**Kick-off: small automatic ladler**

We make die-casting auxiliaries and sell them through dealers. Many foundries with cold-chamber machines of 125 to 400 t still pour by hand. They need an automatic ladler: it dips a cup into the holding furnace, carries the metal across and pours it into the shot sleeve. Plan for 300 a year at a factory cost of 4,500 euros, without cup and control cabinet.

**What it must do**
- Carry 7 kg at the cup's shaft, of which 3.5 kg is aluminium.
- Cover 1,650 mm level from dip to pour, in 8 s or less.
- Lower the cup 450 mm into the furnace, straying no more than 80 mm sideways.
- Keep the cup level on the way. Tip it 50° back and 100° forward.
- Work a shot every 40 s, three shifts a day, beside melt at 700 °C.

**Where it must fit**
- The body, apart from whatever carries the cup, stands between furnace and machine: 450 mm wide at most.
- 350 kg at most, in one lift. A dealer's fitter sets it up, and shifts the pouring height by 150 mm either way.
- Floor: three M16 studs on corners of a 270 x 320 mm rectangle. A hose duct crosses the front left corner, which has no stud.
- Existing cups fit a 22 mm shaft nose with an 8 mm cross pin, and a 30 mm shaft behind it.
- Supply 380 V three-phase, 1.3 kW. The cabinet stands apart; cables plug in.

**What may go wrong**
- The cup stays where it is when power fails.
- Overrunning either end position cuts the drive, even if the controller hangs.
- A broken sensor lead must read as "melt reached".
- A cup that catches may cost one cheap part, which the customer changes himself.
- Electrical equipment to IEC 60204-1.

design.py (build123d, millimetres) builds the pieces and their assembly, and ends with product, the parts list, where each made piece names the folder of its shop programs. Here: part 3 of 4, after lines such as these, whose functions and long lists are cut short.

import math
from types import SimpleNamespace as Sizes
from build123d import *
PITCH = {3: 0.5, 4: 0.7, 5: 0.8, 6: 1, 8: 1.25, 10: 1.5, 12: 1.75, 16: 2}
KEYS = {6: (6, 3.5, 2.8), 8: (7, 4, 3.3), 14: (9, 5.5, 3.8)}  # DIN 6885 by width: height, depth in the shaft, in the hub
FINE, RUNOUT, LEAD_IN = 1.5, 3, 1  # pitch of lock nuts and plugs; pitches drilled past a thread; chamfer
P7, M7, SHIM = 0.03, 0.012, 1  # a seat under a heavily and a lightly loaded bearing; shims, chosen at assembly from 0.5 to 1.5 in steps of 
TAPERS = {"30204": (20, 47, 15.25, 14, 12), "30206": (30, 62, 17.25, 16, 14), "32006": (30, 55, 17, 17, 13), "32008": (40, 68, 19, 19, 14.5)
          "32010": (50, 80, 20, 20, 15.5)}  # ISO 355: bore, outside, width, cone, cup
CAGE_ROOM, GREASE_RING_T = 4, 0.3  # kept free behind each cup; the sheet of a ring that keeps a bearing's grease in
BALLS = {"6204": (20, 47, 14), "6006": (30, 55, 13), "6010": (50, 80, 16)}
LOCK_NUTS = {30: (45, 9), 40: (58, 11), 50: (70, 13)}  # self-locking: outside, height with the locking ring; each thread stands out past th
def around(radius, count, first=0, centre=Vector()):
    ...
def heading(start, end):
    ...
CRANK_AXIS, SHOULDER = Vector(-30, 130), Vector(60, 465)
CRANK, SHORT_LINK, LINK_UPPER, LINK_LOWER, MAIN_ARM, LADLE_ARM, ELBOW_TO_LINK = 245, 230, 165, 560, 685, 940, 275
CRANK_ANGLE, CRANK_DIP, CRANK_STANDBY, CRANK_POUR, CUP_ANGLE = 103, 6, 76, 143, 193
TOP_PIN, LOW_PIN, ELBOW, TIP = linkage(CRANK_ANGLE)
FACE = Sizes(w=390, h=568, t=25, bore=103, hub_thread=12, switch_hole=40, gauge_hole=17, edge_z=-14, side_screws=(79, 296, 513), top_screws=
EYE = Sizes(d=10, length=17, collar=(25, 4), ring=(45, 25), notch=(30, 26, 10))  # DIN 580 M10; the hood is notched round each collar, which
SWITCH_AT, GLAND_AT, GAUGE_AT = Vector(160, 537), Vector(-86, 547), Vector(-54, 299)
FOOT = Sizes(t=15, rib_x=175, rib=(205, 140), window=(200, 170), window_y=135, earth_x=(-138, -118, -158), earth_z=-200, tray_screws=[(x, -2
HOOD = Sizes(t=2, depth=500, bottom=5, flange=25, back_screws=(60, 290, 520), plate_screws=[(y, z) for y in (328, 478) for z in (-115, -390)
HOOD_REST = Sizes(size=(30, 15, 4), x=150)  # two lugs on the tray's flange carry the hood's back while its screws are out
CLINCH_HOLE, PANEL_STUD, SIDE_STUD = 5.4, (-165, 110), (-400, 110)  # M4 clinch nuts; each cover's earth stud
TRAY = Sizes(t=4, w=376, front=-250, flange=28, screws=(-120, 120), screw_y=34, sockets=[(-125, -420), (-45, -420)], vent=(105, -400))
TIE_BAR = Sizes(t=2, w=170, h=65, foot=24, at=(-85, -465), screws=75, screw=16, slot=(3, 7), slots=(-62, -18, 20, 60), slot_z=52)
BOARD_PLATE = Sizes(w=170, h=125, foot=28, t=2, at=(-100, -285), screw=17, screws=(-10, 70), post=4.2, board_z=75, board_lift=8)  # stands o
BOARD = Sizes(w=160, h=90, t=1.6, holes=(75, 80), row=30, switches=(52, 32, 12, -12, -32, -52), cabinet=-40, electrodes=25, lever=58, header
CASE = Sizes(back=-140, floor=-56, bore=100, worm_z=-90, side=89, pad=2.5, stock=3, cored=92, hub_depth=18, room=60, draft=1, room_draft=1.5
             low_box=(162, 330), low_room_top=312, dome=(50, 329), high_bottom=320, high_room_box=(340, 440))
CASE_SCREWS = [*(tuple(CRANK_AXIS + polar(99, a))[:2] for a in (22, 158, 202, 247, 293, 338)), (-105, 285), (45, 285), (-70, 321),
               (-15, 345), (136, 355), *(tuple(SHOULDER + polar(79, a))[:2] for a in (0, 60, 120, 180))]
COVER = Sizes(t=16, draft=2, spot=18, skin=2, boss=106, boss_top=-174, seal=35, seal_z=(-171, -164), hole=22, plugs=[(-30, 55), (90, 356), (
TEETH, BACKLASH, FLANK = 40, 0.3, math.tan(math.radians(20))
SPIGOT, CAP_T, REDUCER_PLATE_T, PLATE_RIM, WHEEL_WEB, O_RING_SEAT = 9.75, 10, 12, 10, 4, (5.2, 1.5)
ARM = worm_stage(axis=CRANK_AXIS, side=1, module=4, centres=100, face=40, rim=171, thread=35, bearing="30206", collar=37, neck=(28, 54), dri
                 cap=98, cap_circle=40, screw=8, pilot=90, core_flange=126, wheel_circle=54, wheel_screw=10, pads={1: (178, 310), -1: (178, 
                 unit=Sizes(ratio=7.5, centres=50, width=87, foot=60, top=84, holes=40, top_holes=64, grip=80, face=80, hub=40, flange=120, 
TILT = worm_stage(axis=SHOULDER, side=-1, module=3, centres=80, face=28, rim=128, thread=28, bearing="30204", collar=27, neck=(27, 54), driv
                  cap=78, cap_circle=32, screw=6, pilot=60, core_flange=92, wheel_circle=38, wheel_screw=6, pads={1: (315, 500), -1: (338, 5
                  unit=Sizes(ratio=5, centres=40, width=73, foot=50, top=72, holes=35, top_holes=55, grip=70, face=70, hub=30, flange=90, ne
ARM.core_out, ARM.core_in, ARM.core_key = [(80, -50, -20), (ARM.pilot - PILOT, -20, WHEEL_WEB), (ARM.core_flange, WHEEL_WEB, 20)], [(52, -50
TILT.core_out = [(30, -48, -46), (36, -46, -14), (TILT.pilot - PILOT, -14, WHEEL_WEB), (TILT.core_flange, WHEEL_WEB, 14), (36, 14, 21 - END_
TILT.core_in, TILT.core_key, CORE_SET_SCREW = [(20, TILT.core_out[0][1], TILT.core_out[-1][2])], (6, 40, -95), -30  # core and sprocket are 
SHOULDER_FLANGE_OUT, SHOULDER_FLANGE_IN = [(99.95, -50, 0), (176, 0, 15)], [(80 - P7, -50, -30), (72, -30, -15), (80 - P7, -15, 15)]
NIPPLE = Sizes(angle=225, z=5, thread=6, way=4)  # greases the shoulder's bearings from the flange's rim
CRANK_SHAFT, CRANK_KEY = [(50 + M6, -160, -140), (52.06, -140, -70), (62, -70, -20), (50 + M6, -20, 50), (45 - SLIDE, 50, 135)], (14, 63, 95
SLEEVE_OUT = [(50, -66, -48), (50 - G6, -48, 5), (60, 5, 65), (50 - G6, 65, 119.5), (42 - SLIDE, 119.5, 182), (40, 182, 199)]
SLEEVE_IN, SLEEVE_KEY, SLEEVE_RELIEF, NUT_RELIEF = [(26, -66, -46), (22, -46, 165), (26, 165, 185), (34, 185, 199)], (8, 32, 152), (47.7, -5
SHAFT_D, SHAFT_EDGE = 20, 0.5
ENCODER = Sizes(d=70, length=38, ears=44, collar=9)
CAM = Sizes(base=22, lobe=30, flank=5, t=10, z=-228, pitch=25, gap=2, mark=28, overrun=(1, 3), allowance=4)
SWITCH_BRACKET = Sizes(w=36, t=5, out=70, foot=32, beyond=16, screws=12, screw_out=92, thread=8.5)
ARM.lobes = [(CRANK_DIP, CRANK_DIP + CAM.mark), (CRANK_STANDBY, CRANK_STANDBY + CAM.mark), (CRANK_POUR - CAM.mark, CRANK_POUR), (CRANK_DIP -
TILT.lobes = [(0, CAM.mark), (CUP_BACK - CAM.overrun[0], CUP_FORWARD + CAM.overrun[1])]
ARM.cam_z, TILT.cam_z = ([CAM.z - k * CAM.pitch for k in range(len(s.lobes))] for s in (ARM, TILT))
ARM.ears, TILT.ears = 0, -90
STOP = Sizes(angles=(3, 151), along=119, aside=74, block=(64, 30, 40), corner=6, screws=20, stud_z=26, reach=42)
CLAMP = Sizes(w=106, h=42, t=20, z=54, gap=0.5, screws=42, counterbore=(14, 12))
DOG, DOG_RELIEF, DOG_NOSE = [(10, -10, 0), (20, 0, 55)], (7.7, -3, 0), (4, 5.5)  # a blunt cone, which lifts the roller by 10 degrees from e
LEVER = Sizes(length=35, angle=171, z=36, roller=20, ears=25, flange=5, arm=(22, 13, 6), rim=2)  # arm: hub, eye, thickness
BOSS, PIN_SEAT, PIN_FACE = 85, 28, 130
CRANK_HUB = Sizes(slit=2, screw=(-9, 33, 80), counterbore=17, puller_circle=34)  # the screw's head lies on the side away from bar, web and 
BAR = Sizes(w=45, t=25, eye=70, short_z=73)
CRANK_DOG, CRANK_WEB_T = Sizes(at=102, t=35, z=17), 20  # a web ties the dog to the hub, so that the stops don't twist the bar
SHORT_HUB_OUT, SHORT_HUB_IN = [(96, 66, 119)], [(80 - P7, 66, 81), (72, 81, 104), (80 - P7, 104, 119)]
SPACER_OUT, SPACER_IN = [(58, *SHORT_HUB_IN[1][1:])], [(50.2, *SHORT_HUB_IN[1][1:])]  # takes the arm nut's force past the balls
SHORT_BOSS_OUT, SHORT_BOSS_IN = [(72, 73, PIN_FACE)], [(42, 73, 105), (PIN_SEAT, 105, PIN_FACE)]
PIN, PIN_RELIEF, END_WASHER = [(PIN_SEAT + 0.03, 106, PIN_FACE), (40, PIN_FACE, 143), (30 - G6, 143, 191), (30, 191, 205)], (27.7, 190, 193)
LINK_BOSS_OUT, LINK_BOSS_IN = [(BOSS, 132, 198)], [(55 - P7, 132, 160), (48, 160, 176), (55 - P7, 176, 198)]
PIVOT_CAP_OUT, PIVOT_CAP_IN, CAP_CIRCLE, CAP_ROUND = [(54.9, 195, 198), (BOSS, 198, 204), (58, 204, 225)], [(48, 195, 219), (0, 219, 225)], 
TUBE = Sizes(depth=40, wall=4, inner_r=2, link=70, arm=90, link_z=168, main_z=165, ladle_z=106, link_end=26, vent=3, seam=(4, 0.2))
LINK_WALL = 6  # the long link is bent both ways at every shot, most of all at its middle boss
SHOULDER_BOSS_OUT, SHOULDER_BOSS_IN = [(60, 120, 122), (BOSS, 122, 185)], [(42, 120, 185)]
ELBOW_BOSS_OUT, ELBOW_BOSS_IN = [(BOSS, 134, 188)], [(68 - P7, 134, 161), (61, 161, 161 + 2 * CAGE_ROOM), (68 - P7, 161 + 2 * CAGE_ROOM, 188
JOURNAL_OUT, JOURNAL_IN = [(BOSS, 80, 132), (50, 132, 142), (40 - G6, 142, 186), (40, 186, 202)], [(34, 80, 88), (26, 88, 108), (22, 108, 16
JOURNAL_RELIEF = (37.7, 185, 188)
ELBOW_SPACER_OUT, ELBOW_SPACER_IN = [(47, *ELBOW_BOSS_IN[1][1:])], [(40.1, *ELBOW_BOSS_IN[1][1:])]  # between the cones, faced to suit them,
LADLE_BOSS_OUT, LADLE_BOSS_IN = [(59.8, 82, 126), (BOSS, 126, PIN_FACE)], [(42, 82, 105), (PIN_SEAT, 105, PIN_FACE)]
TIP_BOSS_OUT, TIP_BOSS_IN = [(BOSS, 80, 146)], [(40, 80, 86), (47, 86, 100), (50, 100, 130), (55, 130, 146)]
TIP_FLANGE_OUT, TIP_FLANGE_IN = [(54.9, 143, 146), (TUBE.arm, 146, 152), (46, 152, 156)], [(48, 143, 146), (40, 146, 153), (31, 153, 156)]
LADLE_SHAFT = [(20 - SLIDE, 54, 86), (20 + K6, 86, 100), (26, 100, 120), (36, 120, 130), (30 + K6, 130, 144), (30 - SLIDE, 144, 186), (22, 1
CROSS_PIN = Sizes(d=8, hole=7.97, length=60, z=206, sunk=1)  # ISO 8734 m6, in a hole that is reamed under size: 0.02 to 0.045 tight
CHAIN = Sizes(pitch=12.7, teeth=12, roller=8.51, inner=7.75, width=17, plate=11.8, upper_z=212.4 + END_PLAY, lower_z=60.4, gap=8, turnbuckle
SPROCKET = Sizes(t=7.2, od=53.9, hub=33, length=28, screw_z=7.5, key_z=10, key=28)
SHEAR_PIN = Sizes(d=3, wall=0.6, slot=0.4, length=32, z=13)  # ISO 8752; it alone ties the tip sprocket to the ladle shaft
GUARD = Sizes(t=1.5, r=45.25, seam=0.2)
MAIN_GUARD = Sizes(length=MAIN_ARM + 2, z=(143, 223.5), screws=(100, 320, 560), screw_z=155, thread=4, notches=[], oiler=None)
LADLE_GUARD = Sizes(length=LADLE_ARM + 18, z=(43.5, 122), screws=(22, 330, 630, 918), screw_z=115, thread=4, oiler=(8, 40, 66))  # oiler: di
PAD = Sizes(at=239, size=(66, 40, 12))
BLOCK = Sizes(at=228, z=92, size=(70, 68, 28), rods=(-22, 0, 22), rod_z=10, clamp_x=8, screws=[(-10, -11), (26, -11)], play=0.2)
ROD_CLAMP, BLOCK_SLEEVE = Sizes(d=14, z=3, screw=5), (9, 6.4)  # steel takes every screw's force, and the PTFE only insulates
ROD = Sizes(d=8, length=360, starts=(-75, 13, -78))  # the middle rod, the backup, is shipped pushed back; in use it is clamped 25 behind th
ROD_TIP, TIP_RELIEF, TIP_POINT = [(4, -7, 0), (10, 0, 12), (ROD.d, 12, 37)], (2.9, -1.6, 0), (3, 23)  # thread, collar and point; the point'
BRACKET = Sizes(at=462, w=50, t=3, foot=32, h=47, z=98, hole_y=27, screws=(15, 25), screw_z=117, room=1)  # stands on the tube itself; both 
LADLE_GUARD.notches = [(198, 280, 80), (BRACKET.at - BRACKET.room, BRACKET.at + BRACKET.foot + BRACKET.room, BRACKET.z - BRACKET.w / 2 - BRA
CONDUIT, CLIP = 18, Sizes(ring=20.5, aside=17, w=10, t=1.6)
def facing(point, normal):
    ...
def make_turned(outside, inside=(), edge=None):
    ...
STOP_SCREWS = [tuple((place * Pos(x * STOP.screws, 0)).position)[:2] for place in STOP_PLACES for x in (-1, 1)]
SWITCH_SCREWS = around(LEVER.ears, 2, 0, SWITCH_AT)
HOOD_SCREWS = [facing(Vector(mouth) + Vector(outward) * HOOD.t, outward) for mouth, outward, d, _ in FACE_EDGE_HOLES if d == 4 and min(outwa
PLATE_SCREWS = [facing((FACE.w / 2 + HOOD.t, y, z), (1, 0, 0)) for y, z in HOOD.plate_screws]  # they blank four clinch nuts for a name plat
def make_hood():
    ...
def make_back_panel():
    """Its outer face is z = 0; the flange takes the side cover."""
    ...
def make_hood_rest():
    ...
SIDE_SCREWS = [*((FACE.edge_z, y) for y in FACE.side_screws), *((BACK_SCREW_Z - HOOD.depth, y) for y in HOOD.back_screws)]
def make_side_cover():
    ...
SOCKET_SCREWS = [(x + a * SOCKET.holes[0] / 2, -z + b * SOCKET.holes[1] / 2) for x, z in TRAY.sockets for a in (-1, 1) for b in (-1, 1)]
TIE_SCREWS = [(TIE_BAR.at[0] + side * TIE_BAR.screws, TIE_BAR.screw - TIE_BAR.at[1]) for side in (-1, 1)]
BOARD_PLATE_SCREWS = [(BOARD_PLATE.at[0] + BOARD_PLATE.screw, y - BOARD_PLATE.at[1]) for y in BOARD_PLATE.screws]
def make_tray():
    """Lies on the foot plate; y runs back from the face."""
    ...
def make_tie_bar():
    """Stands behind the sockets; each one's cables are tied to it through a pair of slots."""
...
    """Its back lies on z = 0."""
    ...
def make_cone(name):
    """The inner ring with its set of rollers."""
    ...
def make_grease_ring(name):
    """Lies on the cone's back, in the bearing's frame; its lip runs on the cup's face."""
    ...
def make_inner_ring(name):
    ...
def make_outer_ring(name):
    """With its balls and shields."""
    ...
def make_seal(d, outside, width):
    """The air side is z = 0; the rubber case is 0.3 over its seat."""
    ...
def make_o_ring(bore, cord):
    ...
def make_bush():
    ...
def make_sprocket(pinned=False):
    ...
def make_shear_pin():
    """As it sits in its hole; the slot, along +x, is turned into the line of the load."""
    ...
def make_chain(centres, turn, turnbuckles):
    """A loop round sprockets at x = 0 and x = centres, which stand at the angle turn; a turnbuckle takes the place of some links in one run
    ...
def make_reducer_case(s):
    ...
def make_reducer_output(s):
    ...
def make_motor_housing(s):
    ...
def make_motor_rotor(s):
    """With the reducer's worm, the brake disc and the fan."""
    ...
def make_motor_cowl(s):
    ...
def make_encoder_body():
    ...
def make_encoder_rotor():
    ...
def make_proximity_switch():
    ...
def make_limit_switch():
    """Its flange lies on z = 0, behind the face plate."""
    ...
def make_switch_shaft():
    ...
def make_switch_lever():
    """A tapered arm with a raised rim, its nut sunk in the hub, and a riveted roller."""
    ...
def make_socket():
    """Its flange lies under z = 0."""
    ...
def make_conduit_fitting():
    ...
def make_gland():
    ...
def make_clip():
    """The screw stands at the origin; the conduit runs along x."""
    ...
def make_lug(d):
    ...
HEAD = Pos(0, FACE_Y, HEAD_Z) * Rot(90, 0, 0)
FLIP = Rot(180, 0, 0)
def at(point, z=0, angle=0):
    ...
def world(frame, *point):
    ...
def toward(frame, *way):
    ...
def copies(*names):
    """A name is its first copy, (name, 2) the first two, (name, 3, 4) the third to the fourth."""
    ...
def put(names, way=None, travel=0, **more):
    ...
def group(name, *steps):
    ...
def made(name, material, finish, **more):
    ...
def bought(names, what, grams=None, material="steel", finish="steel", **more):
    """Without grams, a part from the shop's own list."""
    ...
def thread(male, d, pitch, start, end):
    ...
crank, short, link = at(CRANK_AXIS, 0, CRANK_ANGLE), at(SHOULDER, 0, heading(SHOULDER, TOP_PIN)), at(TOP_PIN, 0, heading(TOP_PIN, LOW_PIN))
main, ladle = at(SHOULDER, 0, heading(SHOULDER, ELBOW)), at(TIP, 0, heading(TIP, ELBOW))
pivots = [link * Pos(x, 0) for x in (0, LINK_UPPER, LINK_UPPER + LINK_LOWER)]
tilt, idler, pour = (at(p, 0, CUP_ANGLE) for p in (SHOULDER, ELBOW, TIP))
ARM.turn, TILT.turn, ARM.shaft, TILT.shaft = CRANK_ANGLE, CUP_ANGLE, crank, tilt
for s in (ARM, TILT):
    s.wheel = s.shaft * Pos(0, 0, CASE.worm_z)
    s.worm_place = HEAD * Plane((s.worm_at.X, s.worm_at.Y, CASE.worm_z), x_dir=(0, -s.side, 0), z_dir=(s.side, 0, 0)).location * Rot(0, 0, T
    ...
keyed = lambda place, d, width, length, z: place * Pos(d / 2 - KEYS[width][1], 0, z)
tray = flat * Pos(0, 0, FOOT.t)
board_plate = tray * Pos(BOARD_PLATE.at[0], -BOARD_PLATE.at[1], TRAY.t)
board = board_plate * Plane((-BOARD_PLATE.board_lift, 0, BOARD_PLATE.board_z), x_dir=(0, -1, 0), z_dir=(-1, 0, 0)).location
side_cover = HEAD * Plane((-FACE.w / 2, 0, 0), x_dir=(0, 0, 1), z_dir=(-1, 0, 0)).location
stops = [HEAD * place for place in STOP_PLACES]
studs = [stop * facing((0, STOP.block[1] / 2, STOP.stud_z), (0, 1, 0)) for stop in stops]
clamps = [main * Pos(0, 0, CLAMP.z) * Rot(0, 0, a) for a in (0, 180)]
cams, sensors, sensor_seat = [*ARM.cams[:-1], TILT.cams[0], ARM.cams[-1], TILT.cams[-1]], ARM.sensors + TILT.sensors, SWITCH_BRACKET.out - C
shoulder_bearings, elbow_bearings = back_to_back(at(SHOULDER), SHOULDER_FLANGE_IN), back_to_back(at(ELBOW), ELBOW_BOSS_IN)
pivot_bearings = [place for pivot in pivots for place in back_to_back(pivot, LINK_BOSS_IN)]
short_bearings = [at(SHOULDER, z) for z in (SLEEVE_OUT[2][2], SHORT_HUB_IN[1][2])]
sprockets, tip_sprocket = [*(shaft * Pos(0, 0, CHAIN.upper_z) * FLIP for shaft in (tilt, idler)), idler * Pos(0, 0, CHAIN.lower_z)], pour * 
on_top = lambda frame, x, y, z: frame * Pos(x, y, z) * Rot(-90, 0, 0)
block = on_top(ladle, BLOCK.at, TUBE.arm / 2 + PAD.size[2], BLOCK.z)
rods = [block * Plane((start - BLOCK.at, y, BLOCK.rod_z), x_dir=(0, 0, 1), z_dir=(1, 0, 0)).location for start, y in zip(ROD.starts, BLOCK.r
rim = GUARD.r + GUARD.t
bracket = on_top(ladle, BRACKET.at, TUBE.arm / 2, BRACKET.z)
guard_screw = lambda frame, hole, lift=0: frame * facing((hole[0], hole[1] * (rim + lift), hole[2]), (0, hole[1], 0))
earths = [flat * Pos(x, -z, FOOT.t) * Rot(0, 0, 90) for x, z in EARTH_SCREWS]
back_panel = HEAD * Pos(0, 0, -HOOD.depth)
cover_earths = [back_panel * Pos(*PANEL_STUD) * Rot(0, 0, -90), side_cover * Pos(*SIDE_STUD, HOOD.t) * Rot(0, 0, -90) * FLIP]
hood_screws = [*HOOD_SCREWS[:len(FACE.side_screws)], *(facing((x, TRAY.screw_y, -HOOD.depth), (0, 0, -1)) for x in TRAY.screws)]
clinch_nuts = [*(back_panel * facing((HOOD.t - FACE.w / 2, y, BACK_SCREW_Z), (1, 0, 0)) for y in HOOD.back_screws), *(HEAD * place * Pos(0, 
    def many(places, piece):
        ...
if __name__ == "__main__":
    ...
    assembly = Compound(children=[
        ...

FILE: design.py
        ARM.worm_place * Pos(0, 0, ARM.drive_end + ARM.washer[1]) * make_cap_screw(10, 16),  # Arm worm screw-1
        *many([ARM.plate * Pos(x, y, REDUCER_PLATE_T + ARM.unit.grip) for x, y in ARM.unit_holes], make_cap_screw(8, 90)),  # Arm reducer screw
        tilt * make_tilt_shaft(),  # Tilt shaft-1
        keyed(tilt, SHAFT_D, *TILT.core_key) * make_key(*TILT.core_key[:2]),  # Tilt wheel key-1
        TILT.wheel * make_wheel_core(TILT),  # Tilt wheel core-1
        TILT.wheel * make_wheel_rim(TILT),  # Tilt wheel rim-1
        *many([TILT.wheel * Pos(x, y, TILT.face / 2) for x, y in around(TILT.wheel_circle, 6, 30)], make_cap_screw(6, 25)),  # Tilt wheel screw
        TILT.wheel * facing((0, SHAFT_D / 2 + 8, CORE_SET_SCREW), (0, 1, 0)) * make_set_screw(5, 8),  # Wheel set screw-1
        at(SHOULDER, CASE.back) * FLIP * make_outer_ring("6204"),  # Tilt bearing outer-1
        at(SHOULDER, CASE.back) * FLIP * make_inner_ring("6204"),  # Tilt bearing inner-1
        TILT.worm_place * make_worm(TILT),  # Tilt worm-1
        keyed(TILT.worm_place, TILT.drive_d, *TILT.key) * make_key(*TILT.key[:2]),  # Tilt worm key-1
        *many(TILT.bearings, make_cup(TILT.bearing)),  # Tilt worm cup
        *many(TILT.bearings, make_cone(TILT.bearing)),  # Tilt worm cone
        *many([end * Pos(0, 0, -0.75) for end in (TILT.plate, TILT.blind)], make_o_ring(TILT.bore, 2)),  # Tilt worm O-ring
        TILT.bearings[1] * FLIP * make_ring(TILT.shim, TILT.bore, SHIM),  # Tilt worm shim-1
        TILT.blind * make_worm_cap(TILT),  # Tilt worm cap-1
        *many([TILT.blind * Pos(x, y, CAP_T) for x, y in around(TILT.cap_circle, 4, 45)], make_cap_screw(6, 20)),  # Tilt cap screw
        TILT.plate * make_reducer_plate(TILT),  # Tilt reducer plate-1
        TILT.plate * Pos(0, 0, 7) * FLIP * make_seal(TILT.drive_d, TILT.seal, 7),  # Tilt worm seal-1
        *many([TILT.plate * Pos(x, y, REDUCER_PLATE_T - TILT.screw) for x, y in around(TILT.cap_circle, 4, 45)], make_cap_screw(6, 16)),  # Tilt plate screw
        TILT.reducer * make_reducer_case(TILT),  # Tilt reducer-1
        TILT.worm_place * Pos(0, 0, TILT.out) * make_reducer_output(TILT),  # Tilt reducer output-1
        TILT.motor * make_motor_housing(TILT),  # Tilt motor-1
        TILT.motor * make_motor_rotor(TILT),  # Tilt motor rotor-1
        TILT.shield * make_motor_cowl(TILT),  # Tilt motor cowl-1
        TILT.worm_place * Pos(0, 0, TILT.drive_end) * make_washer(TILT.end_screw, *TILT.washer),  # Tilt worm washer-1
        TILT.worm_place * Pos(0, 0, TILT.drive_end + TILT.washer[1]) * make_cap_screw(8, 16),  # Tilt worm screw-1
        *many([TILT.plate * Pos(x, y, REDUCER_PLATE_T + TILT.unit.grip) for x, y in TILT.unit_holes], make_cap_screw(6, 80)),  # Tilt reducer screw
        *many([s.encoder * Rot(0, 0, s.ears) for s in (ARM, TILT)], make_encoder_body()),  # Encoder
        *many([s.encoder for s in (ARM, TILT)], make_encoder_rotor()),  # Encoder rotor
        *many([s.encoder * facing((SHAFT_D / 2 + 8, 0, ENCODER.length + 0.5 + ENCODER.collar / 2), (1, 0, 0)) for s in (ARM, TILT)], make_set_screw(5, 8)),  # Encoder set screw
        *many([at(p, COVER.boss_top - 1) * FLIP for p in ENCODER_SCREWS], make_cap_screw(4, 8)),  # Encoder screw
        *many(cams[:-2], make_cam(*ARM.lobes[0])),  # Cam
        cams[-2] * make_cam(*ARM.lobes[-1]),  # Crank range cam-1
        cams[-1] * make_cam(*TILT.lobes[-1]),  # Tilt range cam-1
        *many([cam * facing((-CAM.base, 0, 0), (-1, 0, 0)) for cam in cams], make_set_screw(5, 12)),  # Cam set screw
        ARM.bracket * make_switch_bracket(ARM),  # Switch bracket-1
        TILT.bracket * make_switch_bracket(TILT),  # Tilt switch bracket-1
        *many([at(p, COVER_FACE - SWITCH_BRACKET.t) * FLIP for p in BRACKET_SCREWS], make_cap_screw(5, 12)),  # Switch bracket screw
        *many(sensors, make_proximity_switch()),  # Proximity switch
        *many([sensor * Pos(0, 0, sensor_seat + z) for z in (-6, SWITCH_BRACKET.t) for sensor in sensors], make_nut(12, 18, 6)),  # Switch nut
        at(SWITCH_AT, -FACE.t) * make_limit_switch(),  # Limit switch-1
        at(SWITCH_AT, LEVER.z, LEVER.angle) * make_switch_shaft(),  # Switch shaft-1
        at(SWITCH_AT, LEVER.z, LEVER.angle) * make_switch_lever(),  # Switch lever-1
        *many([at(p, -FACE.t - LEVER.flange) * FLIP for p in SWITCH_SCREWS], make_cap_screw(4, 12)),  # Limit switch screw
        tray * make_tray(),  # Tray-1
        *many([tray * Pos(x, -z, TRAY.t) for x, z in FOOT.tray_screws], make_cap_screw(6, 12)),  # Tray screw
        tray * Pos(TRAY.sockets[0][0], -TRAY.sockets[0][1]) * make_socket(),  # Power socket-1
        tray * Pos(TRAY.sockets[1][0], -TRAY.sockets[1][1]) * make_socket(),  # Signal socket-1
        *many([tray * Pos(x, y, -4) * FLIP for x, y in SOCKET_SCREWS], make_cap_screw(4, 8)),  # Socket screw
        tray * Pos(TIE_BAR.at[0], -TIE_BAR.at[1], TRAY.t) * Rot(0, 0, 90) * make_tie_bar(),  # Tie bar-1
        *many([tray * Pos(x, y, TRAY.t + TIE_BAR.t) for x, y in TIE_SCREWS], make_cap_screw(4, 6)),  # Tie bar screw
        *many(earths, make_washer(6, 11, 0.7)),  # Earth washer
        *many([earth * Pos(0, 0, 0.7) for earth in earths], make_lug(6)),  # Earth lug
        *many([earth * Pos(0, 0, 1.5) for earth in earths], make_cap_screw(6, 12)),  # Earth screw
        HEAD * make_hood(),  # Hood-1
        back_panel * make_back_panel(),  # Back panel-1
        *many([back_panel * Pos(side * HOOD_REST.x, FOOT.t + TRAY.flange, HOOD.t) * Rot(-90, 0, 0) for side in (-1, 1)], make_hood_rest()),  # Hood rest
        *many(clinch_nuts, make_turned([(CLINCH_HOLE, -0.9, 0), (7.9, 0, 2)], [(4, -0.9, 2)], 0)),  # Clinch nut
        *many([HEAD * place for place in hood_screws], make_button_screw(4, 8)),  # Hood screw
        *many([HEAD * place for place in HOOD_SCREWS[len(FACE.side_screws):]], make_cap_screw(4, 8)),  # Top screw
        *many([HEAD * place for place in PLATE_SCREWS], make_button_screw(4, 8)),  # Plate screw
        side_cover * make_side_cover(),  # Side cover-1
        *many([side_cover * Pos(x, y, HOOD.t) for x, y in SIDE_SCREWS], make_button_screw(4, 8)),  # Side screw
        *many(cover_earths, make_turned([(4, 0, 10)], edge=0)),  # Cover earth stud
        *many([earth * Pos(0, 0, HOOD.t) for earth in cover_earths], make_washer(4, 8, 0.5)),  # Cover earth washer
        *many([earth * Pos(0, 0, HOOD.t + 0.5) for earth in cover_earths], make_lug(4)),  # Cover earth lug
        *many([earth * Pos(0, 0, HOOD.t + 1.3) for earth in cover_earths], make_nut(4, 7, 3.2)),  # Cover earth nut
        board_plate * make_board_plate(),  # Board plate-1
        *many([tray * Pos(x, y, TRAY.t + BOARD_PLATE.t) for x, y in BOARD_PLATE_SCREWS], make_cap_screw(4, 6)),  # Board plate screw
        *many([board * Pos(x, y, -BOARD_PLATE.board_lift - BOARD_PLATE.t) for x, y in BOARD_HOLES], make_turned([(BOARD_PLATE.post, 0, 10)], [(3, 0, 10)], 0)),  # Board standoff
        board * make_junction_board(),  # Junction board-1
        *many([board * Pos(x, y, BOARD.t) for x, y in BOARD_HOLES], make_cap_screw(3, 8)),  # Board screw
        *many([HEAD * Pos(x, FACE.h, -FACE.t / 2) * Rot(-90, 0, 0) for x in FACE.eyes], make_eye_bolt()),  # Eye bolt
        *many(stops, make_stop_block()),  # Stop block
        *many([at(p, STOP.block[2]) for p in STOP_SCREWS], make_cap_screw(10, 55)),  # Stop block screw
        *many([stud * Pos(0, 0, STOP.reach - STOP.block[1] / 2) for stud in studs], make_stop_screw()),  # Stop screw
        *many(studs, make_nut(12, 18, 10.8)),  # Stop nut
        crank * make_crank_hub(),  # Crank hub-1
        crank * make_crank_arm(),  # Crank arm-1
        crank * Pos(CRANK_DOG.at + CRANK_DOG.t / 2, 0, CRANK_DOG.z) * make_crank_dog(),  # Crank dog-1
        crank * make_crank_web(),  # Crank web-1
        crank * facing(CRANK_HUB.screw, (-1, 0, 0)) * make_cap_screw(10, 30),  # Crank clamp screw-1
        main * make_sleeve(),  # Shoulder sleeve-1
        main * Pos(0, 0, SHOULDER_FLANGE_IN[0][1] - GREASE_RING_T) * FLIP * make_lock_nut(50),  # Sleeve nut-1

        keyed(main, SHOULDER_BOSS_IN[0][0], *SLEEVE_KEY) * make_key(*SLEEVE_KEY[:2]),  # Sleeve key-1
        *many([place for p, seats in ((SHOULDER, SLEEVE_IN[:-1]), (ELBOW, JOURNAL_IN[1:-1])) for place in (at(p, seats[0][1]) * FLIP, at(p, seats[-1][2]))], make_bush()),  # Bush
        *many(clamps, make_cam_clamp()),  # Cam clamp
        *many([half * facing((CLAMP.screws, CLAMP.h - CLAMP.counterbore[1], 0), (0, 1, 0)) for half in clamps], make_cap_screw(8, 45)),  # Cam clamp screw
        clamps[0] * facing((0, CLAMP.h, 0), (0, 1, 0)) * make_switch_dog(),  # Switch dog-1
        short * make_turned(SHORT_HUB_OUT, SHORT_HUB_IN),  # Short link hub-1
        short * make_short_bar(),  # Short link bar-1
        short * Pos(SHORT_LINK, 0) * make_turned(SHORT_BOSS_OUT, SHORT_BOSS_IN),  # Short link boss-1
        *many(short_bearings, make_outer_ring("6010")),  # Short link outer
        *many(short_bearings, make_inner_ring("6010")),  # Short link inner
        at(SHOULDER) * make_turned(SPACER_OUT, SPACER_IN, SHAFT_EDGE),  # Short link spacer-1
        *many(pivots, make_pivot_pin()),  # Pivot pin
        *many([pivot * Pos(0, 0, PIN_FACE - BAR.t) * FLIP for pivot in pivots], make_washer(10, *END_WASHER)),  # End washer
        *many([pivot * Pos(0, 0, PIN_FACE - BAR.t - END_WASHER[1]) * FLIP for pivot in pivots], make_cap_screw(10, 25)),  # Pin screw
        *many([pivot * Pos(0, 0, PIN_RELIEF[2]) for pivot in pivots], make_lock_nut(30)),  # Pivot nut
        *many(pivots, make_capped_boss(LINK_BOSS_OUT, LINK_BOSS_IN)),  # Link boss
        pivots[0] * Pos(0, 0, TUBE.link_z) * make_tube(TUBE.link, LINK_UPPER, TUBE.link_end, wall=LINK_WALL),  # Upper link tube-1
        pivots[1] * Pos(0, 0, TUBE.link_z) * make_tube(TUBE.link, LINK_LOWER, TUBE.link_end, wall=LINK_WALL),  # Lower link tube-1
        *many(pivot_bearings, make_cup("32006")),  # Pivot bearing cup
        *many(pivot_bearings, make_cone("32006")),  # Pivot bearing cone
        *many([pivot * Pos(0, 0, LINK_BOSS_IN[0][1] + 2) for pivot in pivots], make_seal(40, 55, 7)),  # Pivot seal
        *many(pivots, make_cap(PIVOT_CAP_OUT, PIVOT_CAP_IN, CAP_ROUND)),  # Pivot cap
        *many([pivot * Pos(x, y, PIVOT_CAP_OUT[1][2]) for pivot in pivots for x, y in around(CAP_CIRCLE, 4)], make_cap_screw(5, 12)),  # Pivot cap screw
        main * make_shoulder_boss(),  # Shoulder boss-1
        main * Pos(0, 0, TUBE.main_z) * make_tube(TUBE.arm, MAIN_ARM, threads=MAIN_THREADS),  # Main arm tube-1
        main * Pos(MAIN_ARM, 0) * make_turned(ELBOW_BOSS_OUT, ELBOW_BOSS_IN),  # Elbow boss-1
        *many([at(SHOULDER, NUT_RELIEF[2]), at(ELBOW, JOURNAL_RELIEF[2] + GREASE_RING_T)], make_lock_nut(40)),  # Arm nut
        *many(elbow_bearings, make_cup("32008")),  # Elbow bearing cup
        *many(elbow_bearings, make_cone("32008")),  # Elbow bearing cone
        at(ELBOW) * make_turned(ELBOW_SPACER_OUT, ELBOW_SPACER_IN, SHAFT_EDGE),  # Elbow spacer-1
        elbow_bearings[1] * make_grease_ring("32008"),  # Elbow grease ring-1
        at(ELBOW, ELBOW_BOSS_IN[0][1]) * make_seal(50, 68, 8),  # Elbow seal-1
        main * make_guard_band(MAIN_GUARD),  # Main cover band-1
        main * Pos(0, 0, MAIN_GUARD.z[1]) * make_guard_plate(MAIN_GUARD),  # Main cover plate-1
        *many([guard_screw(main, hole, CLIP.t * (k in (1, 2))) for k, hole in enumerate(MAIN_GUARD.holes)], make_button_screw(4, 10)),  # Main cover screw
        *many([*(on_top(main, x, rim, MAIN_GUARD.screw_z) * Rot(0, 0, 180) for x in MAIN_GUARD.screws[1:]), on_top(ladle, LADLE_GUARD.screws[-1], rim, LADLE_GUARD.screw_z)], make_clip()),  # Conduit clip
        ladle * Pos(0, 0, TUBE.ladle_z) * make_tube(TUBE.arm, LADLE_ARM, threads=LADLE_THREADS, hole=LADLE_HOLE, seam=True),  # Ladle arm tube-1
        ladle * Pos(LADLE_ARM, 0) * make_elbow_journal(),  # Elbow journal-1
        ladle * Pos(LADLE_HOLE[0], 0) * make_turned(LADLE_BOSS_OUT, LADLE_BOSS_IN),  # Ladle arm boss-1
        ladle * make_capped_boss(TIP_BOSS_OUT, TIP_BOSS_IN),  # Tip boss-1
        ladle * make_cap(TIP_FLANGE_OUT, TIP_FLANGE_IN),  # Tip flange-1
        *many([ladle * Pos(x, y, TIP_FLANGE_OUT[1][2]) for x, y in around(CAP_CIRCLE, 4)], make_cap_screw(5, 12)),  # Tip flange screw
        at(TIP, TIP_FLANGE_IN[1][2]) * FLIP * make_seal(30, 40, 7),  # Tip seal-1
        at(TIP, TIP_BOSS_IN[1][1]) * make_outer_ring("6204"),  # Tip rear outer-1
        at(TIP, TIP_BOSS_IN[1][1]) * make_inner_ring("6204"),  # Tip rear inner-1
        at(TIP, TIP_BOSS_IN[3][1]) * make_outer_ring("6006"),  # Tip front outer-1
        at(TIP, TIP_BOSS_IN[3][1]) * make_inner_ring("6006"),  # Tip front inner-1
        pour * make_ladle_shaft(),  # Ladle shaft-1
        pour * facing((CROSS_PIN.sunk - LADLE_SHAFT[-1][0] / 2, 0, CROSS_PIN.z), (1, 0, 0)) * make_turned([(CROSS_PIN.d, 0, CROSS_PIN.length)], edge=0.8),  # Cross pin-1
        idler * make_elbow_shaft(),  # Elbow shaft-1
        *many(sprockets, make_sprocket()),  # Sprocket
        *many([keyed(shaft, SHAFT_D, *key) for shaft, key in ((tilt, UPPER_KEY), (idler, UPPER_KEY), (idler, LOWER_KEY))], make_key(*UPPER_KEY[:2])),  # Sprocket key
        *many([place * facing((0, SHAFT_D / 2 + 6, SPROCKET.screw_z), (0, 1, 0)) for place in sprockets], make_set_screw(5, 6)),  # Sprocket set screw
        tip_sprocket * make_sprocket(pinned=True),  # Tip sprocket-1
        tip_sprocket * Plane((0, 0, SHEAR_PIN.z), x_dir=(0, 1, 0), z_dir=(1, 0, 0)).location * make_shear_pin(),  # Shear pin-1
        main * Pos(0, 0, CHAIN.upper_z) * make_chain(MAIN_ARM, CUP_ANGLE - heading(SHOULDER, ELBOW), 2),  # Upper chain-1
        ladle * Pos(0, 0, CHAIN.lower_z) * make_chain(LADLE_ARM, CUP_ANGLE - heading(TIP, ELBOW), 1),  # Lower chain-1
        ladle * make_guard_band(LADLE_GUARD),  # Ladle cover band-1
        ladle * Pos(0, 0, LADLE_GUARD.z[0] - GUARD.t) * make_guard_plate(LADLE_GUARD),  # Ladle cover plate-1
        *many([guard_screw(ladle, hole, CLIP.t * (k == 3)) for k, hole in enumerate(LADLE_GUARD.holes)], make_cap_screw(4, 8)),  # Ladle cover screw
        on_top(ladle, PAD.at, TUBE.arm / 2, TUBE.ladle_z) * make_electrode_pad(),  # Electrode pad-1
        block * make_electrode_block(),  # Electrode block-1
        *many([block * Pos(BLOCK.clamp_x, y) for y in BLOCK.rods], make_electrode_clamp()),  # Electrode clamp
        *many([block * Pos(x, y) for x, y in BLOCK.screws], make_turned(*([(d, 0, BLOCK.size[2])] for d in BLOCK_SLEEVE), 0)),  # Block sleeve
        *many([block * Pos(x, y, BLOCK.size[2]) for x, y in BLOCK.screws], make_turned([(12, 0, 1.6)], [(6.4, 0, 1.6)], 0)),  # Block washer
        *many([block * Pos(x, y, BLOCK.size[2] + 1.6) for x, y in BLOCK.screws], make_cap_screw(6, 40)),  # Block screw
        *many([block * Pos(BLOCK.clamp_x, y, BLOCK.rod_z + ROD.d / 2 + 16) for y in BLOCK.rods], make_cap_screw(5, 16)),  # Electrode screw
        *many(rods, make_electrode_rod()),  # Electrode rod
        *many([rod * FLIP for rod in rods], make_electrode_tip()),  # Electrode tip
        *many([rod * Pos(0, 0, ROD.length) for rod in rods], make_lug(4)),  # Electrode lug
        *many([rod * Pos(0, 0, ROD.length + 0.8) for rod in rods], make_cap_screw(4, 8)),  # Lug screw
        bracket * make_conduit_bracket(),  # Conduit bracket-1
        *many([bracket * Pos(x, y, BRACKET.t) for x, y in BRACKET.holes], make_cap_screw(4, 8)),  # Bracket screw
        *many([at(GLAND_AT), bracket * facing((BRACKET.t, 0, BRACKET.hole_y), (1, 0, 0))], make_conduit_fitting()),  # Conduit fitting
        bracket * facing((0, 0, BRACKET.hole_y), (-1, 0, 0)) * make_nut(20, 24, 4),  # Fitting nut-1
        at(GLAND_AT, -FACE.t) * FLIP * make_gland(),  # Cable gland-1
    ])


    FRONT, BACK, ABOVE, BELOW, LEFT, RIGHT = (0, -1, 0), (0, 1, 0), (0, 0, 1), (0, 0, -1), (-1, 0, 0), (1, 0, 0)
    GREEN, YELLOW, SILVER, BLACK, BRIGHT, INOX, MOTOR_PAINT = "#2f5d46 paint", "#f5a010 paint", "#c4c6cf paint", "blackened steel", "zinc steel", "stainless steel", "#35689a paint"
    EARTH_LEAD = "#8fae2a plastic"
    S235, S355, C45, DC01, V2A, IRON = "mild steel S235", "structural steel S355", "steel C45", "steel DC01", "stainless steel 304", "cast iron"
    ARM_UNIT = "geared brake motor: worm gearbox size 50, 7.5:1, IEC 80 motor 3 x 380 V 0.75 kW 1.9 A 1400 rpm, thermal protector, spring brake 4 Nm with 170 V DC coil"
    TILT_UNIT = "geared motor: worm gearbox size 40, 5:1, IEC 63 motor 3 x 380 V 0.18 kW 0.62 A 1350 rpm, thermal protector"
    ENCODER_UNIT, SWITCH_UNIT = "hollow-shaft absolute encoder 70 mm, bore 20, 13 bit SSI, 24 V 50 mA", "rotary limit switch with spring return, trips at 5 degrees, 24 V 3 A"
    taper = lambda name: f"tapered roller bearing ISO355 {name}, " + "/".join(f"{v:g}" for v in TAPERS[name][:3])
    seal = lambda *size, rubber="NBR": "radial lip seal DIN3760 " + "/".join(map(str, size)) + ", " + rubber
    key = lambda width, length, *_: f"parallel key DIN6885 A {width} x {KEYS[width][0]} x {length}"
    pieces = [
        *(made(name, S235, GREEN) for name in ("Base plate", "Base gusset", "Head plate", "Head gusset", "Face plate", "Foot plate", "Frame rib")),
        *(made(name, S355, GREEN) for name in ("Outer column", "Collar", "Post", "Crank hub", "Crank arm", "Crank dog", "Crank web", "Short link hub", "Short link bar", "Short link boss", "Link boss",
                                               "Upper link tube", "Lower link tube", "Shoulder boss", "Main arm tube", "Elbow boss")),
        *(made(name, S355, SILVER) for name in ("Ladle arm tube", "Ladle arm boss", "Tip boss", "Electrode pad")),
        *(made(name, IRON, GREEN) for name in ("Gear case", "Case cover")),
        *(made(name, C45, GREEN) for name in ("Crank flange", "Shoulder flange", "Pivot cap", "Arm worm cap", "Tilt worm cap", "Arm reducer plate", "Tilt reducer plate")),
        *(made(name, C45, "steel") for name in ("Crank shaft", "Cam spindle", "Arm wheel core", "Tilt wheel core", "Ladle shaft", "Short link spacer", "Elbow spacer")),
        *(made(name, "hardened shaft steel", "steel") for name in ("Tilt shaft", "Elbow shaft")),
        *(made(name, "case-hardening steel 16MnCr5", "steel") for name in ("Arm worm", "Tilt worm")),
        *(made(name, DC01, YELLOW) for name in ("Hood", "Back panel", "Hood rest", "Side cover", "Main cover band", "Main cover plate")),
        *(made(name, V2A, INOX) for name in ("Ladle cover band", "Ladle cover plate", "Conduit bracket", "Crank shim", "Shoulder shim", "Arm wheel shim", "Electrode clamp")),
        *(made(name, S235, BRIGHT) for name in ("Cam", "Crank range cam", "Tilt range cam", "Switch bracket", "Tilt switch bracket", "End washer")),
        made("Shoulder sleeve", C45, GREEN, threads=[thread(True, SLEEVE_OUT[0][0], FINE, SLEEVE_OUT[0][1], SLEEVE_RELIEF[1]), thread(True, SLEEVE_OUT[-1][0], FINE, SLEEVE_OUT[-1][2], NUT_RELIEF[2])]),
        made("Pivot pin", C45, "steel", threads=[thread(True, PIN[-1][0], FINE, PIN[-1][2], PIN_RELIEF[2])]),
        made("Elbow journal", S355, SILVER, threads=[thread(True, JOURNAL_OUT[-1][0], FINE, JOURNAL_OUT[-1][2], JOURNAL_RELIEF[2])]),
        made("Tip flange", C45, SILVER), made("Tray", S235, GREEN), *(made(name, "galvanised steel DX51D", BRIGHT) for name in ("Board plate", "Tie bar")),
        made("Stop block", S235, GREEN, threads=[thread(False, 12, PITCH[12], *((0, side * STOP.block[1] / 2, STOP.stud_z) for side in (1, -1)))]),
        made("Cam clamp", S235, BLACK, threads=[thread(False, DOG[0][0], PITCH[10], (0, CLAMP.h, 0), (0, SLEEVE_OUT[2][0] / 2, 0))]),
        made("Switch dog", C45, BLACK, threads=[thread(True, DOG[0][0], PITCH[10], DOG[0][1], DOG_RELIEF[1])]),
        made("Electrode rod", V2A, INOX, threads=[thread(False, 4, PITCH[4], 0, 9)]), made("Electrode tip", V2A, INOX, threads=[thread(True, 4, PITCH[4], ROD_TIP[0][1], TIP_RELIEF[1])]),
        made("Electrode block", "PTFE", "#e8e4d8 plastic"), made("Junction board", "FR4", "green"),
        # The shop can't hob a throat, so both rims are catalogue sizes from a gear maker. The arm's flanks bear 280 MPa at 470 N m and 490 at the drive's peak, of the 520 that this bronze allows.
        *(bought(f"{n} wheel rim", f"worm wheel rim DIN 3975, throated, centre distance {s.centres}, module {s.module}, {TEETH} teeth, right hand, spun-cast CuSn12Ni", grams, "phosphor bronze", "bronze",
                 threads=[thread(False, s.wheel_screw, PITCH[s.wheel_screw], (x, y, WHEEL_WEB), (x, y, -s.face / 2)) for x, y in around(s.wheel_circle, 6, 30)]) for s, n, grams in ((ARM, "Arm", 4000), (TILT, "Tilt", 1740))),
        # Cap screws are 12.9. Those on shafts, wheels and moving links are set with medium thread locker.
        bought("Hub screw", "ISO4762 M12x55", finish=BLACK), bought(("Collar screw", "Head screw"), "ISO4762 M12x35", finish=BLACK),
        bought("Stop block screw", "ISO4762 M10x55", finish=BLACK), bought("Arm wheel screw", "ISO4762 M10x35"), bought("Crank clamp screw", "ISO4762 M10x30", finish=BLACK), bought("Pin screw", "ISO4762 M10x25", finish=BLACK),
        bought("Arm reducer screw", "ISO4762 M8x90"), bought("Cam clamp screw", "ISO4762 M8x45", finish=BLACK), bought("Cover screw", "ISO4762 M8x30"), bought("Case screw", "ISO4762 M8x25"), bought("Arm cap screw", "ISO4762 M8x20"),
        bought(("Arm plate screw", "Tilt worm screw"), "ISO4762 M8x16"), bought("Arm worm screw", "ISO4762 M10x16"), bought("Tilt reducer screw", "ISO4762 M6x80"), bought("Block screw", "ISO4762 M6x40", finish=BRIGHT), bought("Tilt wheel screw", "ISO4762 M6x25"),
        bought("Tilt cap screw", "ISO4762 M6x20"), bought("Tilt plate screw", "ISO4762 M6x16"), bought(("Tray screw", "Earth screw"), "ISO4762 M6x12"), bought("Electrode screw", "ISO4762 M5x16", finish=BRIGHT),
        bought(("Switch bracket screw", "Pivot cap screw", "Tip flange screw"), "ISO4762 M5x12", finish=BRIGHT), bought("Limit switch screw", "ISO4762 M4x12"),
        bought(("Encoder screw", "Socket screw", "Ladle cover screw", "Bracket screw", "Lug screw", "Top screw"), "ISO4762 M4x8", finish=BRIGHT), bought(("Tie bar screw", "Board plate screw"), "ISO4762 M4x6"), bought("Board screw", "ISO4762 M3x8"),
        bought("Main cover screw", "ISO7380 M4x10", finish=BRIGHT), bought(("Hood screw", "Side screw", "Plate screw"), "ISO7380 M4x8", finish=BRIGHT),
        bought(("Wheel set screw", "Encoder set screw"), "ISO4026 M5x8"), bought("Sprocket set screw", "ISO4026 M5x6"), bought("Cam set screw", "ISO4026 M5x12"),
        bought("Anchor stud", "ROD M16x45", finish=BLACK), bought("Anchor washer", "ISO7089 M16", finish=BLACK), bought("Anchor nut", "ISO4032 M16", finish=BLACK),  # the studs are bonded 125 deep in the floor; only their tops are drawn
        bought("Stop nut", "ISO4032 M12", finish=BLACK), bought("Switch nut", "ISO4035 M12x1"), bought("Cover dowel", "ISO2338 8x24"), bought("Cross pin", "hardened dowel pin 8 m6 x 60, steel, ISO 8734", 23.5),
        bought("Block washer", "ISO7089 M6"), bought("Block sleeve", "steel spacer sleeve 6.4 x 9 x 28", 7, finish=BRIGHT), bought("Earth washer", "toothed lock washer DIN6798 A 6.4", 0.3, finish=BRIGHT),
        bought("Board standoff", "STANDOFF M3x10"), bought("Clinch nut", "CLINCH M4"),
        bought("Cover earth stud", "STUD M4x10"), bought("Cover earth washer", "toothed lock washer DIN6798 A 4.3", 0.1, finish=BRIGHT), bought("Cover earth nut", "ISO4032 M4"),
        bought("Eye bolt", "eye bolt M10, DIN580 form, grade 8, 1000 kg straight and 250 kg slanting, zinc flake", 92, finish=BRIGHT, threads=[thread(True, EYE.d, PITCH[EYE.d], -EYE.length, 0)]),
        bought("Grease nipple", "grease nipple M6, DIN 71412 C, 90 degrees", 8.3, finish=BRIGHT, threads=[thread(True, NIPPLE.thread, PITCH[NIPPLE.thread], -5.5, 0)]),
        *(bought(f"{n} grease ring", f"sheet-metal grease retaining ring (Nilos type AV) for {size}", grams, finish=BRIGHT) for n, size, grams in (("Shoulder", "32010", 8.5), ("Elbow", "32008", 6.7))),
        bought("Stop screw", "stop screw M12 x 90 with polyurethane head 26", 95, finish=BLACK, threads=[thread(True, 12, PITCH[12], -107, -16)]),
        bought("Oil plug", "screw plug DIN908 M12x1.5, steel, hexagon socket 6", 13.4, threads=[thread(True, 12, FINE, -12, 0)]),
        bought("Sealing ring", "flat sealing ring DIN 7603 12 x 16 x 1.5, copper, for M12", 1.2, "copper", "copper"),
        bought("Breather", "banjo breather and filler M12 x 1.5", 45, "brass", "brass", threads=[thread(True, 12, FINE, -12, 0)]),
        *(bought(name, f"shim ring {bore} x {outside} x {SHIM}, steel, DIN 988", grams) for name, bore, outside, grams in (("Arm worm shim", ARM.shim, ARM.bore, 8), ("Tilt worm shim", TILT.shim, TILT.bore, 5))),
        bought("Oil gauge", "oil sight glass M16 x 1.5, long", 45, finish="aluminium", material="aluminium", threads=[thread(True, 16, FINE, -40, -FACE.t)]),
        *(bought(name, f"slotted lock nut M{d} x 1.5, self-locking, {LOCK_NUTS[d][0]} x {LOCK_NUTS[d][1]}", grams, threads=[thread(False, d, FINE, 0, LOCK_NUTS[d][1])])
          for name, d, grams in (("Pivot nut", 30, 56), ("Arm nut", 40, 110), ("Sleeve nut", 50, 180))),
        bought("Crank key", key(*CRANK_KEY), 59), bought("Sleeve key", key(*SLEEVE_KEY), 13), bought("Arm worm key", key(*ARM.key), 21),
        bought(("Tilt wheel key", "Tilt worm key"), key(*TILT.key), 11), bought("Sprocket key", key(*UPPER_KEY), 7),
        *(bought(f"{name} {ring}", taper(size), grams * share // 100) for name, size, grams in (("Main bearing", "32010", 370), ("Elbow bearing", "32008", 270), ("Pivot bearing", "32006", 170),
          ("Arm worm", ARM.bearing, 230), ("Tilt worm", TILT.bearing, 120)) for ring, share in (("cup", 33), ("cone", 67))),
        bought(("Tilt bearing outer", "Tilt bearing inner"), "BEARING 6204"),
        *(bought(f"{name} {ring}", f"ball bearing {size}-{kind}, " + " x ".join(map(str, BALLS[size])), grams * share // 100) for name, size, kind, grams in (("Short link", "6010", "2RS", 260),
          ("Tip front", "6006", "2Z C5, for 250 C", 120), ("Tip rear", "6204", "2Z C5, for 250 C", 106)) for ring, share in (("outer", 70), ("inner", 30))),
        *(bought(f"{n} worm washer", f"shaft-end washer M{s.end_screw}, {s.washer[0]} x {s.washer[1]}", grams, finish=BRIGHT) for s, n, grams in ((ARM, "Arm", 12), (TILT, "Tilt", 6))),
        bought("Bush", "flanged sintered bush 20 x 26 x 20, flange 32 x 3", 35, "sintered bronze", "bronze"),
        *(bought(name, seal(*size), grams, "rubber NBR", "black rubber") for name, size, grams in (("Rear seal", (SHAFT_D, COVER.seal, 7), 7), ("Crank seal", (50, 72, 8), 25), ("Shoulder seal", (60, 80, 8), 27),
          ("Arm worm seal", (ARM.drive_d, ARM.seal, 7), 9), ("Tilt worm seal", (TILT.drive_d, TILT.seal, 7), 5), ("Pivot seal", (40, 55, 7), 13), ("Elbow seal", (50, 68, 8), 21))),
        bought("Tip seal", seal(30, 40, 7, rubber="FKM"), 8, "rubber FKM", "black rubber"),
        bought("Flange O-ring", "ORING 95x3"), bought("Arm worm O-ring", f"ORING {ARM.bore}x2"), bought("Tilt worm O-ring", f"ORING {TILT.bore}x2"),
        bought("Sprocket", "sprocket 08B-1, 12 teeth, bore 20, keyway 6", 160, threads=[thread(False, 5, PITCH[5], (0, SPROCKET.hub / 2, SPROCKET.screw_z), (0, SHAFT_D / 2, SPROCKET.screw_z))]),
        bought("Tip sprocket", "sprocket 08B-1, 12 teeth, bore 20, cross hole 3", 163), bought("Shear pin", "slotted spring pin ISO 8752 3 x 32, heavy duty, 6.32 kN", 1.1, "spring steel", "oiled spring steel"),
        bought("Upper chain", "roller chain 08B-1, 120 links long, two turnbuckles M8 included", 1110), bought("Lower chain", "roller chain 08B-1, 160 links long, one turnbuckle M8 included", 1430),
        *(bought(f"Arm {part}", ARM_UNIT, grams, material, finish) for part, grams, material, finish in (("reducer", 2100, "aluminium", MOTOR_PAINT), ("reducer output", 900, "steel", "steel"),
          ("motor", 6300, "aluminium", MOTOR_PAINT), ("motor rotor", 2900, "steel", "steel"), ("motor brake", 1400, "steel", BLACK), ("motor cowl", 350, "steel", MOTOR_PAINT))),
        *(bought(f"Tilt {part}", TILT_UNIT, grams, material, finish) for part, grams, material, finish in (("reducer", 1500, "aluminium", MOTOR_PAINT), ("reducer output", 550, "steel", "steel"),
          ("motor", 3100, "aluminium", MOTOR_PAINT), ("motor rotor", 1200, "steel", "steel"), ("motor cowl", 150, "steel", MOTOR_PAINT))),
        bought("Encoder", ENCODER_UNIT, 260, "aluminium", "black paint"),
        bought("Encoder rotor", ENCODER_UNIT, 120, threads=[thread(False, 5, PITCH[5], *((r, 0, ENCODER.length + 0.5 + ENCODER.collar / 2) for r in (18, SHAFT_D / 2)))]),
        bought("Proximity switch", "inductive proximity switch M12 x 1, 4 mm, PNP, 24 V 200 mA", 30, "brass", "nickel", threads=[thread(True, 12, 1, 0, 60)]),
        bought("Limit switch", SWITCH_UNIT, 190, "zinc", "dark grey paint"), bought("Switch shaft", SWITCH_UNIT, 15), bought("Switch lever", "clamp-on roller lever 35 for limit switch", 35, finish=BRIGHT),
        bought("Power socket", "rectangular connector size 10B, 10 poles and earth, 500 V 16 A, keyed", 170, "aluminium", "grey paint"),
        bought("Signal socket", "rectangular connector size 10B, 42 poles, 250 V 10 A, keyed", 170, "aluminium", "grey paint"),
        bought("Earth lug", "cable lug DIN46234 6-2.5", 1.5, "copper", "tin"), bought("Cover earth lug", "cable lug DIN46234 4-2.5", 0.9, "copper", "tin"), bought("Electrode lug", "cable lug DIN46234 4-1", 0.7, "copper", "tin"),
        bought("Conduit fitting", "metal conduit fitting M20 x 1.5 for conduit 18", 40, "zinc", BRIGHT, threads=[thread(True, 20, FINE, -10, 0)]),
        bought("Cable gland", "cable gland M20 x 1.5 with strain relief, for cable 5 to 9", 47, "brass", "nickel", threads=[thread(True, 20, FINE, -7, 0)]),
        bought("Fitting nut", "gland lock nut M20 x 1.5", 6, finish=BRIGHT, threads=[thread(False, 20, FINE, 0, 4)]), bought("Conduit clip", "P-clip 18, zinc-plated steel", 5, finish=BRIGHT),
    ]

    def worm_steps(s, n):
        """Once its wheel is in, the worm is dropped into the throat and held there by its bearings."""
        out, blind = toward(s.plate, 0, 0, 1), toward(s.blind, 0, 0, 1)
        return [put(f"{n} worm cone-1", out, 130), put(f"{n} worm cone-2", blind, 30),
                put(f"{n} worm cup-2", blind, 30), put(f"{n} worm shim", blind, 15), put(f"{n} worm O-ring-2", blind, 5), put(f"{n} worm cap", blind, 15), put((f"{n} cap screw", 4), blind, 25),
                put(f"{n} worm cup-1", out, 130), put(f"{n} worm O-ring-1", out, 110), group(f"{n} plate set", put(f"{n} reducer plate"), put(f"{n} worm seal", blind, 20)),
                put(f"@{n} plate set", out, 120), put((f"{n} plate screw", 4), out, 30), put(f"{n} worm key", toward(s.worm_place, 1, 0, 0), 6)]

    def wheel_steps(s, n):
        return group(f"{n} wheel", put(f"{n} wheel core"), put(f"{n} wheel rim", BACK, 60), put((f"{n} wheel screw", 6), FRONT, 40))

    def past_worm(s, n, name, travel):
        """The bare worm lies in its bores, and is held aside while the wheel's rim passes it."""
        lift = (s.rim + s.worm_od) / 2 - s.centres + 1
        return [put(f"{n} worm", toward(s.plate, 0, 0, 1), 200), put(name, BACK, travel, aside={f"{n} worm-1": [0, 0, s.side * lift]})]

    def switch_steps(name, s, first):
        last, out = first + len(s.sensors) - 1, toward(s.bracket, 1, 0, 0)
        return [group(name, put(name), put(("Switch nut", len(sensors) + first, len(sensors) + last), out, 10), put(("Proximity switch", first, last), out, 55),
                      put(("Switch nut", first, last), [-v for v in out], 42)), put("@" + name, BACK, 10)]

    def pin_steps(k):
        return [put(f"Pivot pin-{k}", FRONT, 30), put(f"End washer-{k}", BACK, 40), put(f"Pin screw-{k}", BACK, 60)]

    def each(name, places, travel, first=1, way=(0, 0, 1)):
        return [put(f"{name}-{first + k}", toward(place, *way), travel) for k, place in enumerate(places)]

    def key_step(k, way):
        """A sprocket's key is lifted from its seat, and then out of the recess round the hub."""
        return {"put": [f"Sprocket key-{k}"], "path": [toward(tilt, KEYS[6][1] + 0.2, 0, 0), [16 * v for v in way]]}

    def carry(angle, seconds, cup=0):
        """To this angle of the crank, with the cup so many degrees off level."""
        return {"move": {"crank": angle - CRANK_ANGLE, "tilt": cup}, "seconds": seconds}

    def to_header(x, row, *way):
        """A cable's last stretch, square onto its header on the board."""
        return ("head", board, *way, *((x, row * BOARD.row, BOARD.t + BOARD.header + z) for z in (14, 0)))

    along = lambda frame: toward(frame, 1, 0, 0)
    across = lambda frame, side=1: toward(frame, 0, side, 0)
    hinge = lambda name, on, moves, frame, axis=FRONT, **more: {"name": name, "type": "hinge", "on": on, "moves": moves, "at": world(frame, 0, 0, 0), "axis": list(axis), **more}
    joined = lambda kind, first, *others: [[first if first[-1].isdigit() else first + "-1", other, kind] for other in copies(*others)]

    product = {
        "name": "Five-link automatic ladler",
        "yearly": 300,
        "pieces": {name: entry for piece in pieces for name, entry in piece.items()},
        "stands": False,
        "mounted": copies("Base plate", ("Anchor stud", 3)),
        "bodies": {
            "pedestal": copies("Base plate"),

            "head": copies("Post", "Head plate", ("Head gusset", 2), ("Head screw", 4), "Face plate", "Foot plate", ("Frame rib", 2), "Gear case", ("Case screw", 3), "Case cover", ("Cover screw", len(CASE_SCREWS)), ("Cover dowel", 2),
                           ("Sealing ring", 4), ("Oil plug", 3), "Breather", "Oil gauge", ("Crank shim", 2), ("Shoulder shim", 2), "Arm wheel shim", ("Rear seal", 2), "Crank flange", "Shoulder flange", "Grease nipple", ("Flange O-ring", 2), ("Hub screw", 8), "Crank seal", "Shoulder seal", ("Main bearing cup", 4),
                           *(piece for n in ("Arm", "Tilt") for piece in ((f"{n} worm cup", 2), (f"{n} worm O-ring", 2), f"{n} worm shim", f"{n} worm cap", (f"{n} cap screw", 4), f"{n} reducer plate", f"{n} worm seal",
                                                                          (f"{n} plate screw", 4), f"{n} reducer", f"{n} motor", f"{n} motor cowl", (f"{n} reducer screw", 4))),
                           "Arm motor brake", "Tilt bearing outer", ("Encoder", 2), ("Encoder screw", 4), "Switch bracket", "Tilt switch bracket", ("Switch bracket screw", 4), ("Proximity switch", 6), ("Switch nut", 12), "Limit switch",
                           ("Limit switch screw", 2), "Tray", ("Tray screw", 3), "Power socket", "Signal socket", ("Socket screw", 8), "Tie bar", ("Tie bar screw", 2), ("Earth lug", 3), ("Earth washer", 3), ("Earth screw", 3),
                           *((f"Cover earth {part}", 2) for part in ("stud", "washer", "lug", "nut")), "Hood", "Back panel", ("Hood rest", 2), ("Clinch nut", 7), ("Hood screw", 5), ("Top screw", 2), "Side cover",
                           ("Side screw", 6), ("Plate screw", 4), "Board plate", ("Board plate screw", 2), ("Board standoff", 6), "Junction board", ("Board screw", 6), ("Eye bolt", 2), ("Stop block", 2),
                           ("Stop block screw", 4), ("Stop screw", 2), ("Stop nut", 2), "Conduit fitting", "Cable gland"),
            "crank": copies("Crank shaft", "Cam spindle", ("Crank key", 2), ("Main bearing cone", 2), "Arm wheel core", "Arm wheel rim", ("Arm wheel screw", 6), "Encoder rotor", "Encoder set screw", ("Cam", 3),
                            "Crank range cam", ("Cam set screw", 3), ("Cam set screw", 5, 5), "Crank hub", "Crank arm", "Crank dog", "Crank web", "Crank clamp screw", *((n, 2, 2) for n in ("Pivot pin", "End washer", "Pin screw", "Pivot nut")), ("Pivot bearing cone", 3, 4)),
            "short link": copies("Short link hub", "Short link bar", "Short link boss", ("Short link outer", 2), "Pivot pin", "End washer", "Pin screw", "Pivot nut", ("Pivot bearing cone", 2)),
            "long link": copies(("Link boss", 3), "Upper link tube", "Lower link tube", ("Pivot bearing cup", 6), ("Pivot seal", 3), ("Pivot cap", 3), ("Pivot cap screw", 12)),
            "main arm": copies("Shoulder sleeve", "Sleeve nut", "Shoulder grease ring", "Sleeve key", ("Main bearing cone", 3, 4), ("Bush", 2), ("Cam clamp", 2), ("Cam clamp screw", 2), "Switch dog", ("Short link inner", 2), "Short link spacer", "Shoulder boss",
                               "Main arm tube", "Elbow boss", "Arm nut", ("Elbow bearing cup", 2), "Elbow seal", "Main cover band", "Main cover plate", ("Main cover screw", 6), ("Conduit clip", 2), "Upper chain"),
            "ladle arm": copies("Ladle arm tube", "Elbow journal", "Ladle arm boss", "Tip boss", "Tip flange", ("Tip flange screw", 4), "Tip seal", "Tip rear outer", "Tip front outer", ("Bush", 3, 4), ("Arm nut", 2, 2),
                                ("Elbow bearing cone", 2), "Elbow spacer", "Elbow grease ring", *((n, 3, 3) for n in ("Pivot pin", "End washer", "Pin screw", "Pivot nut", "Conduit clip")), ("Pivot bearing cone", 5, 6), "Lower chain", "Ladle cover band",
                                "Ladle cover plate", ("Ladle cover screw", 8), "Electrode pad", "Electrode block", ("Block sleeve", 2), ("Block washer", 2), ("Block screw", 2), *((n, 3) for n in ("Electrode clamp", "Electrode screw", "Electrode rod", "Electrode tip",
                                "Electrode lug", "Lug screw")), "Conduit bracket", ("Bracket screw", 2), ("Conduit fitting", 2, 2), "Fitting nut"),
            "tilt shaft": copies("Tilt shaft", "Tilt wheel key", "Tilt wheel core", "Tilt wheel rim", ("Tilt wheel screw", 6), "Wheel set screw", "Tilt bearing inner", ("Encoder rotor", 2, 2), ("Encoder set screw", 2, 2),
                                 ("Cam", 4, 4), "Tilt range cam", *(("Cam set screw", k, k) for k in (4, 6)), "Sprocket", "Sprocket key", "Sprocket set screw"),
            "elbow shaft": copies("Elbow shaft", *((n, 2, 3) for n in ("Sprocket", "Sprocket key", "Sprocket set screw"))),
            "ladle shaft": copies("Ladle shaft", "Cross pin", "Tip rear inner", "Tip front inner", "Tip sprocket", "Shear pin"),
            **{f"{n.lower()} worm": copies(f"{n} worm", f"{n} worm key", (f"{n} worm cone", 2), f"{n} reducer output", f"{n} worm washer", f"{n} worm screw") for n in ("Arm", "Tilt")},
            **{f"{n.lower()} rotor": copies(f"{n} motor rotor") for n in ("Arm", "Tilt")},
            "switch lever": copies("Switch shaft", "Switch lever"),
        },
        "joins": [
            # MIG fillet welds, on the long link with a throat as thick as each tube's wall, but the crank's bar is bevelled and welded through to its hub; the links' seats are bored afterwards
            *joined("weld", "Base plate", "Outer column", ("Base gusset", 4)), *joined("weld", "Outer column", "Collar", ("Base gusset", 4)), *joined("weld", "Head plate", "Post", ("Head gusset", 2)),
            *joined("weld", "Post", ("Head gusset", 2)), *joined("weld", "Face plate", "Foot plate", ("Frame rib", 2)), *joined("weld", "Foot plate", ("Frame rib", 2)),
            *(join for n in ("Crank arm", "Crank web") for join in joined("weld", n, "Crank hub", "Crank dog")),
            *joined("weld", "Short link bar", "Short link hub", "Short link boss"), *joined("weld", "Upper link tube", ("Link boss", 2)),
            *joined("weld", "Lower link tube", ("Link boss", 2, 3)), *joined("weld", "Main arm tube", "Shoulder boss", "Elbow boss"),
            *joined("weld", "Ladle arm tube", "Elbow journal", "Ladle arm boss", "Tip boss", "Electrode pad"),
            # TIG corner seams, ground flush
            *joined("weld", "Back panel", "Hood", ("Hood rest", 2)), *joined("weld", "Main cover band", "Main cover plate"), *joined("weld", "Ladle cover band", "Ladle cover plate"),
            *joined("press", "Crank shaft", "Cam spindle", "Arm wheel core", ("Main bearing cone", 2)), *joined("press", "Gear case", ("Cover dowel", 2)), *joined("press", "Ladle shaft", "Cross pin", "Tip rear inner", "Tip front inner"),
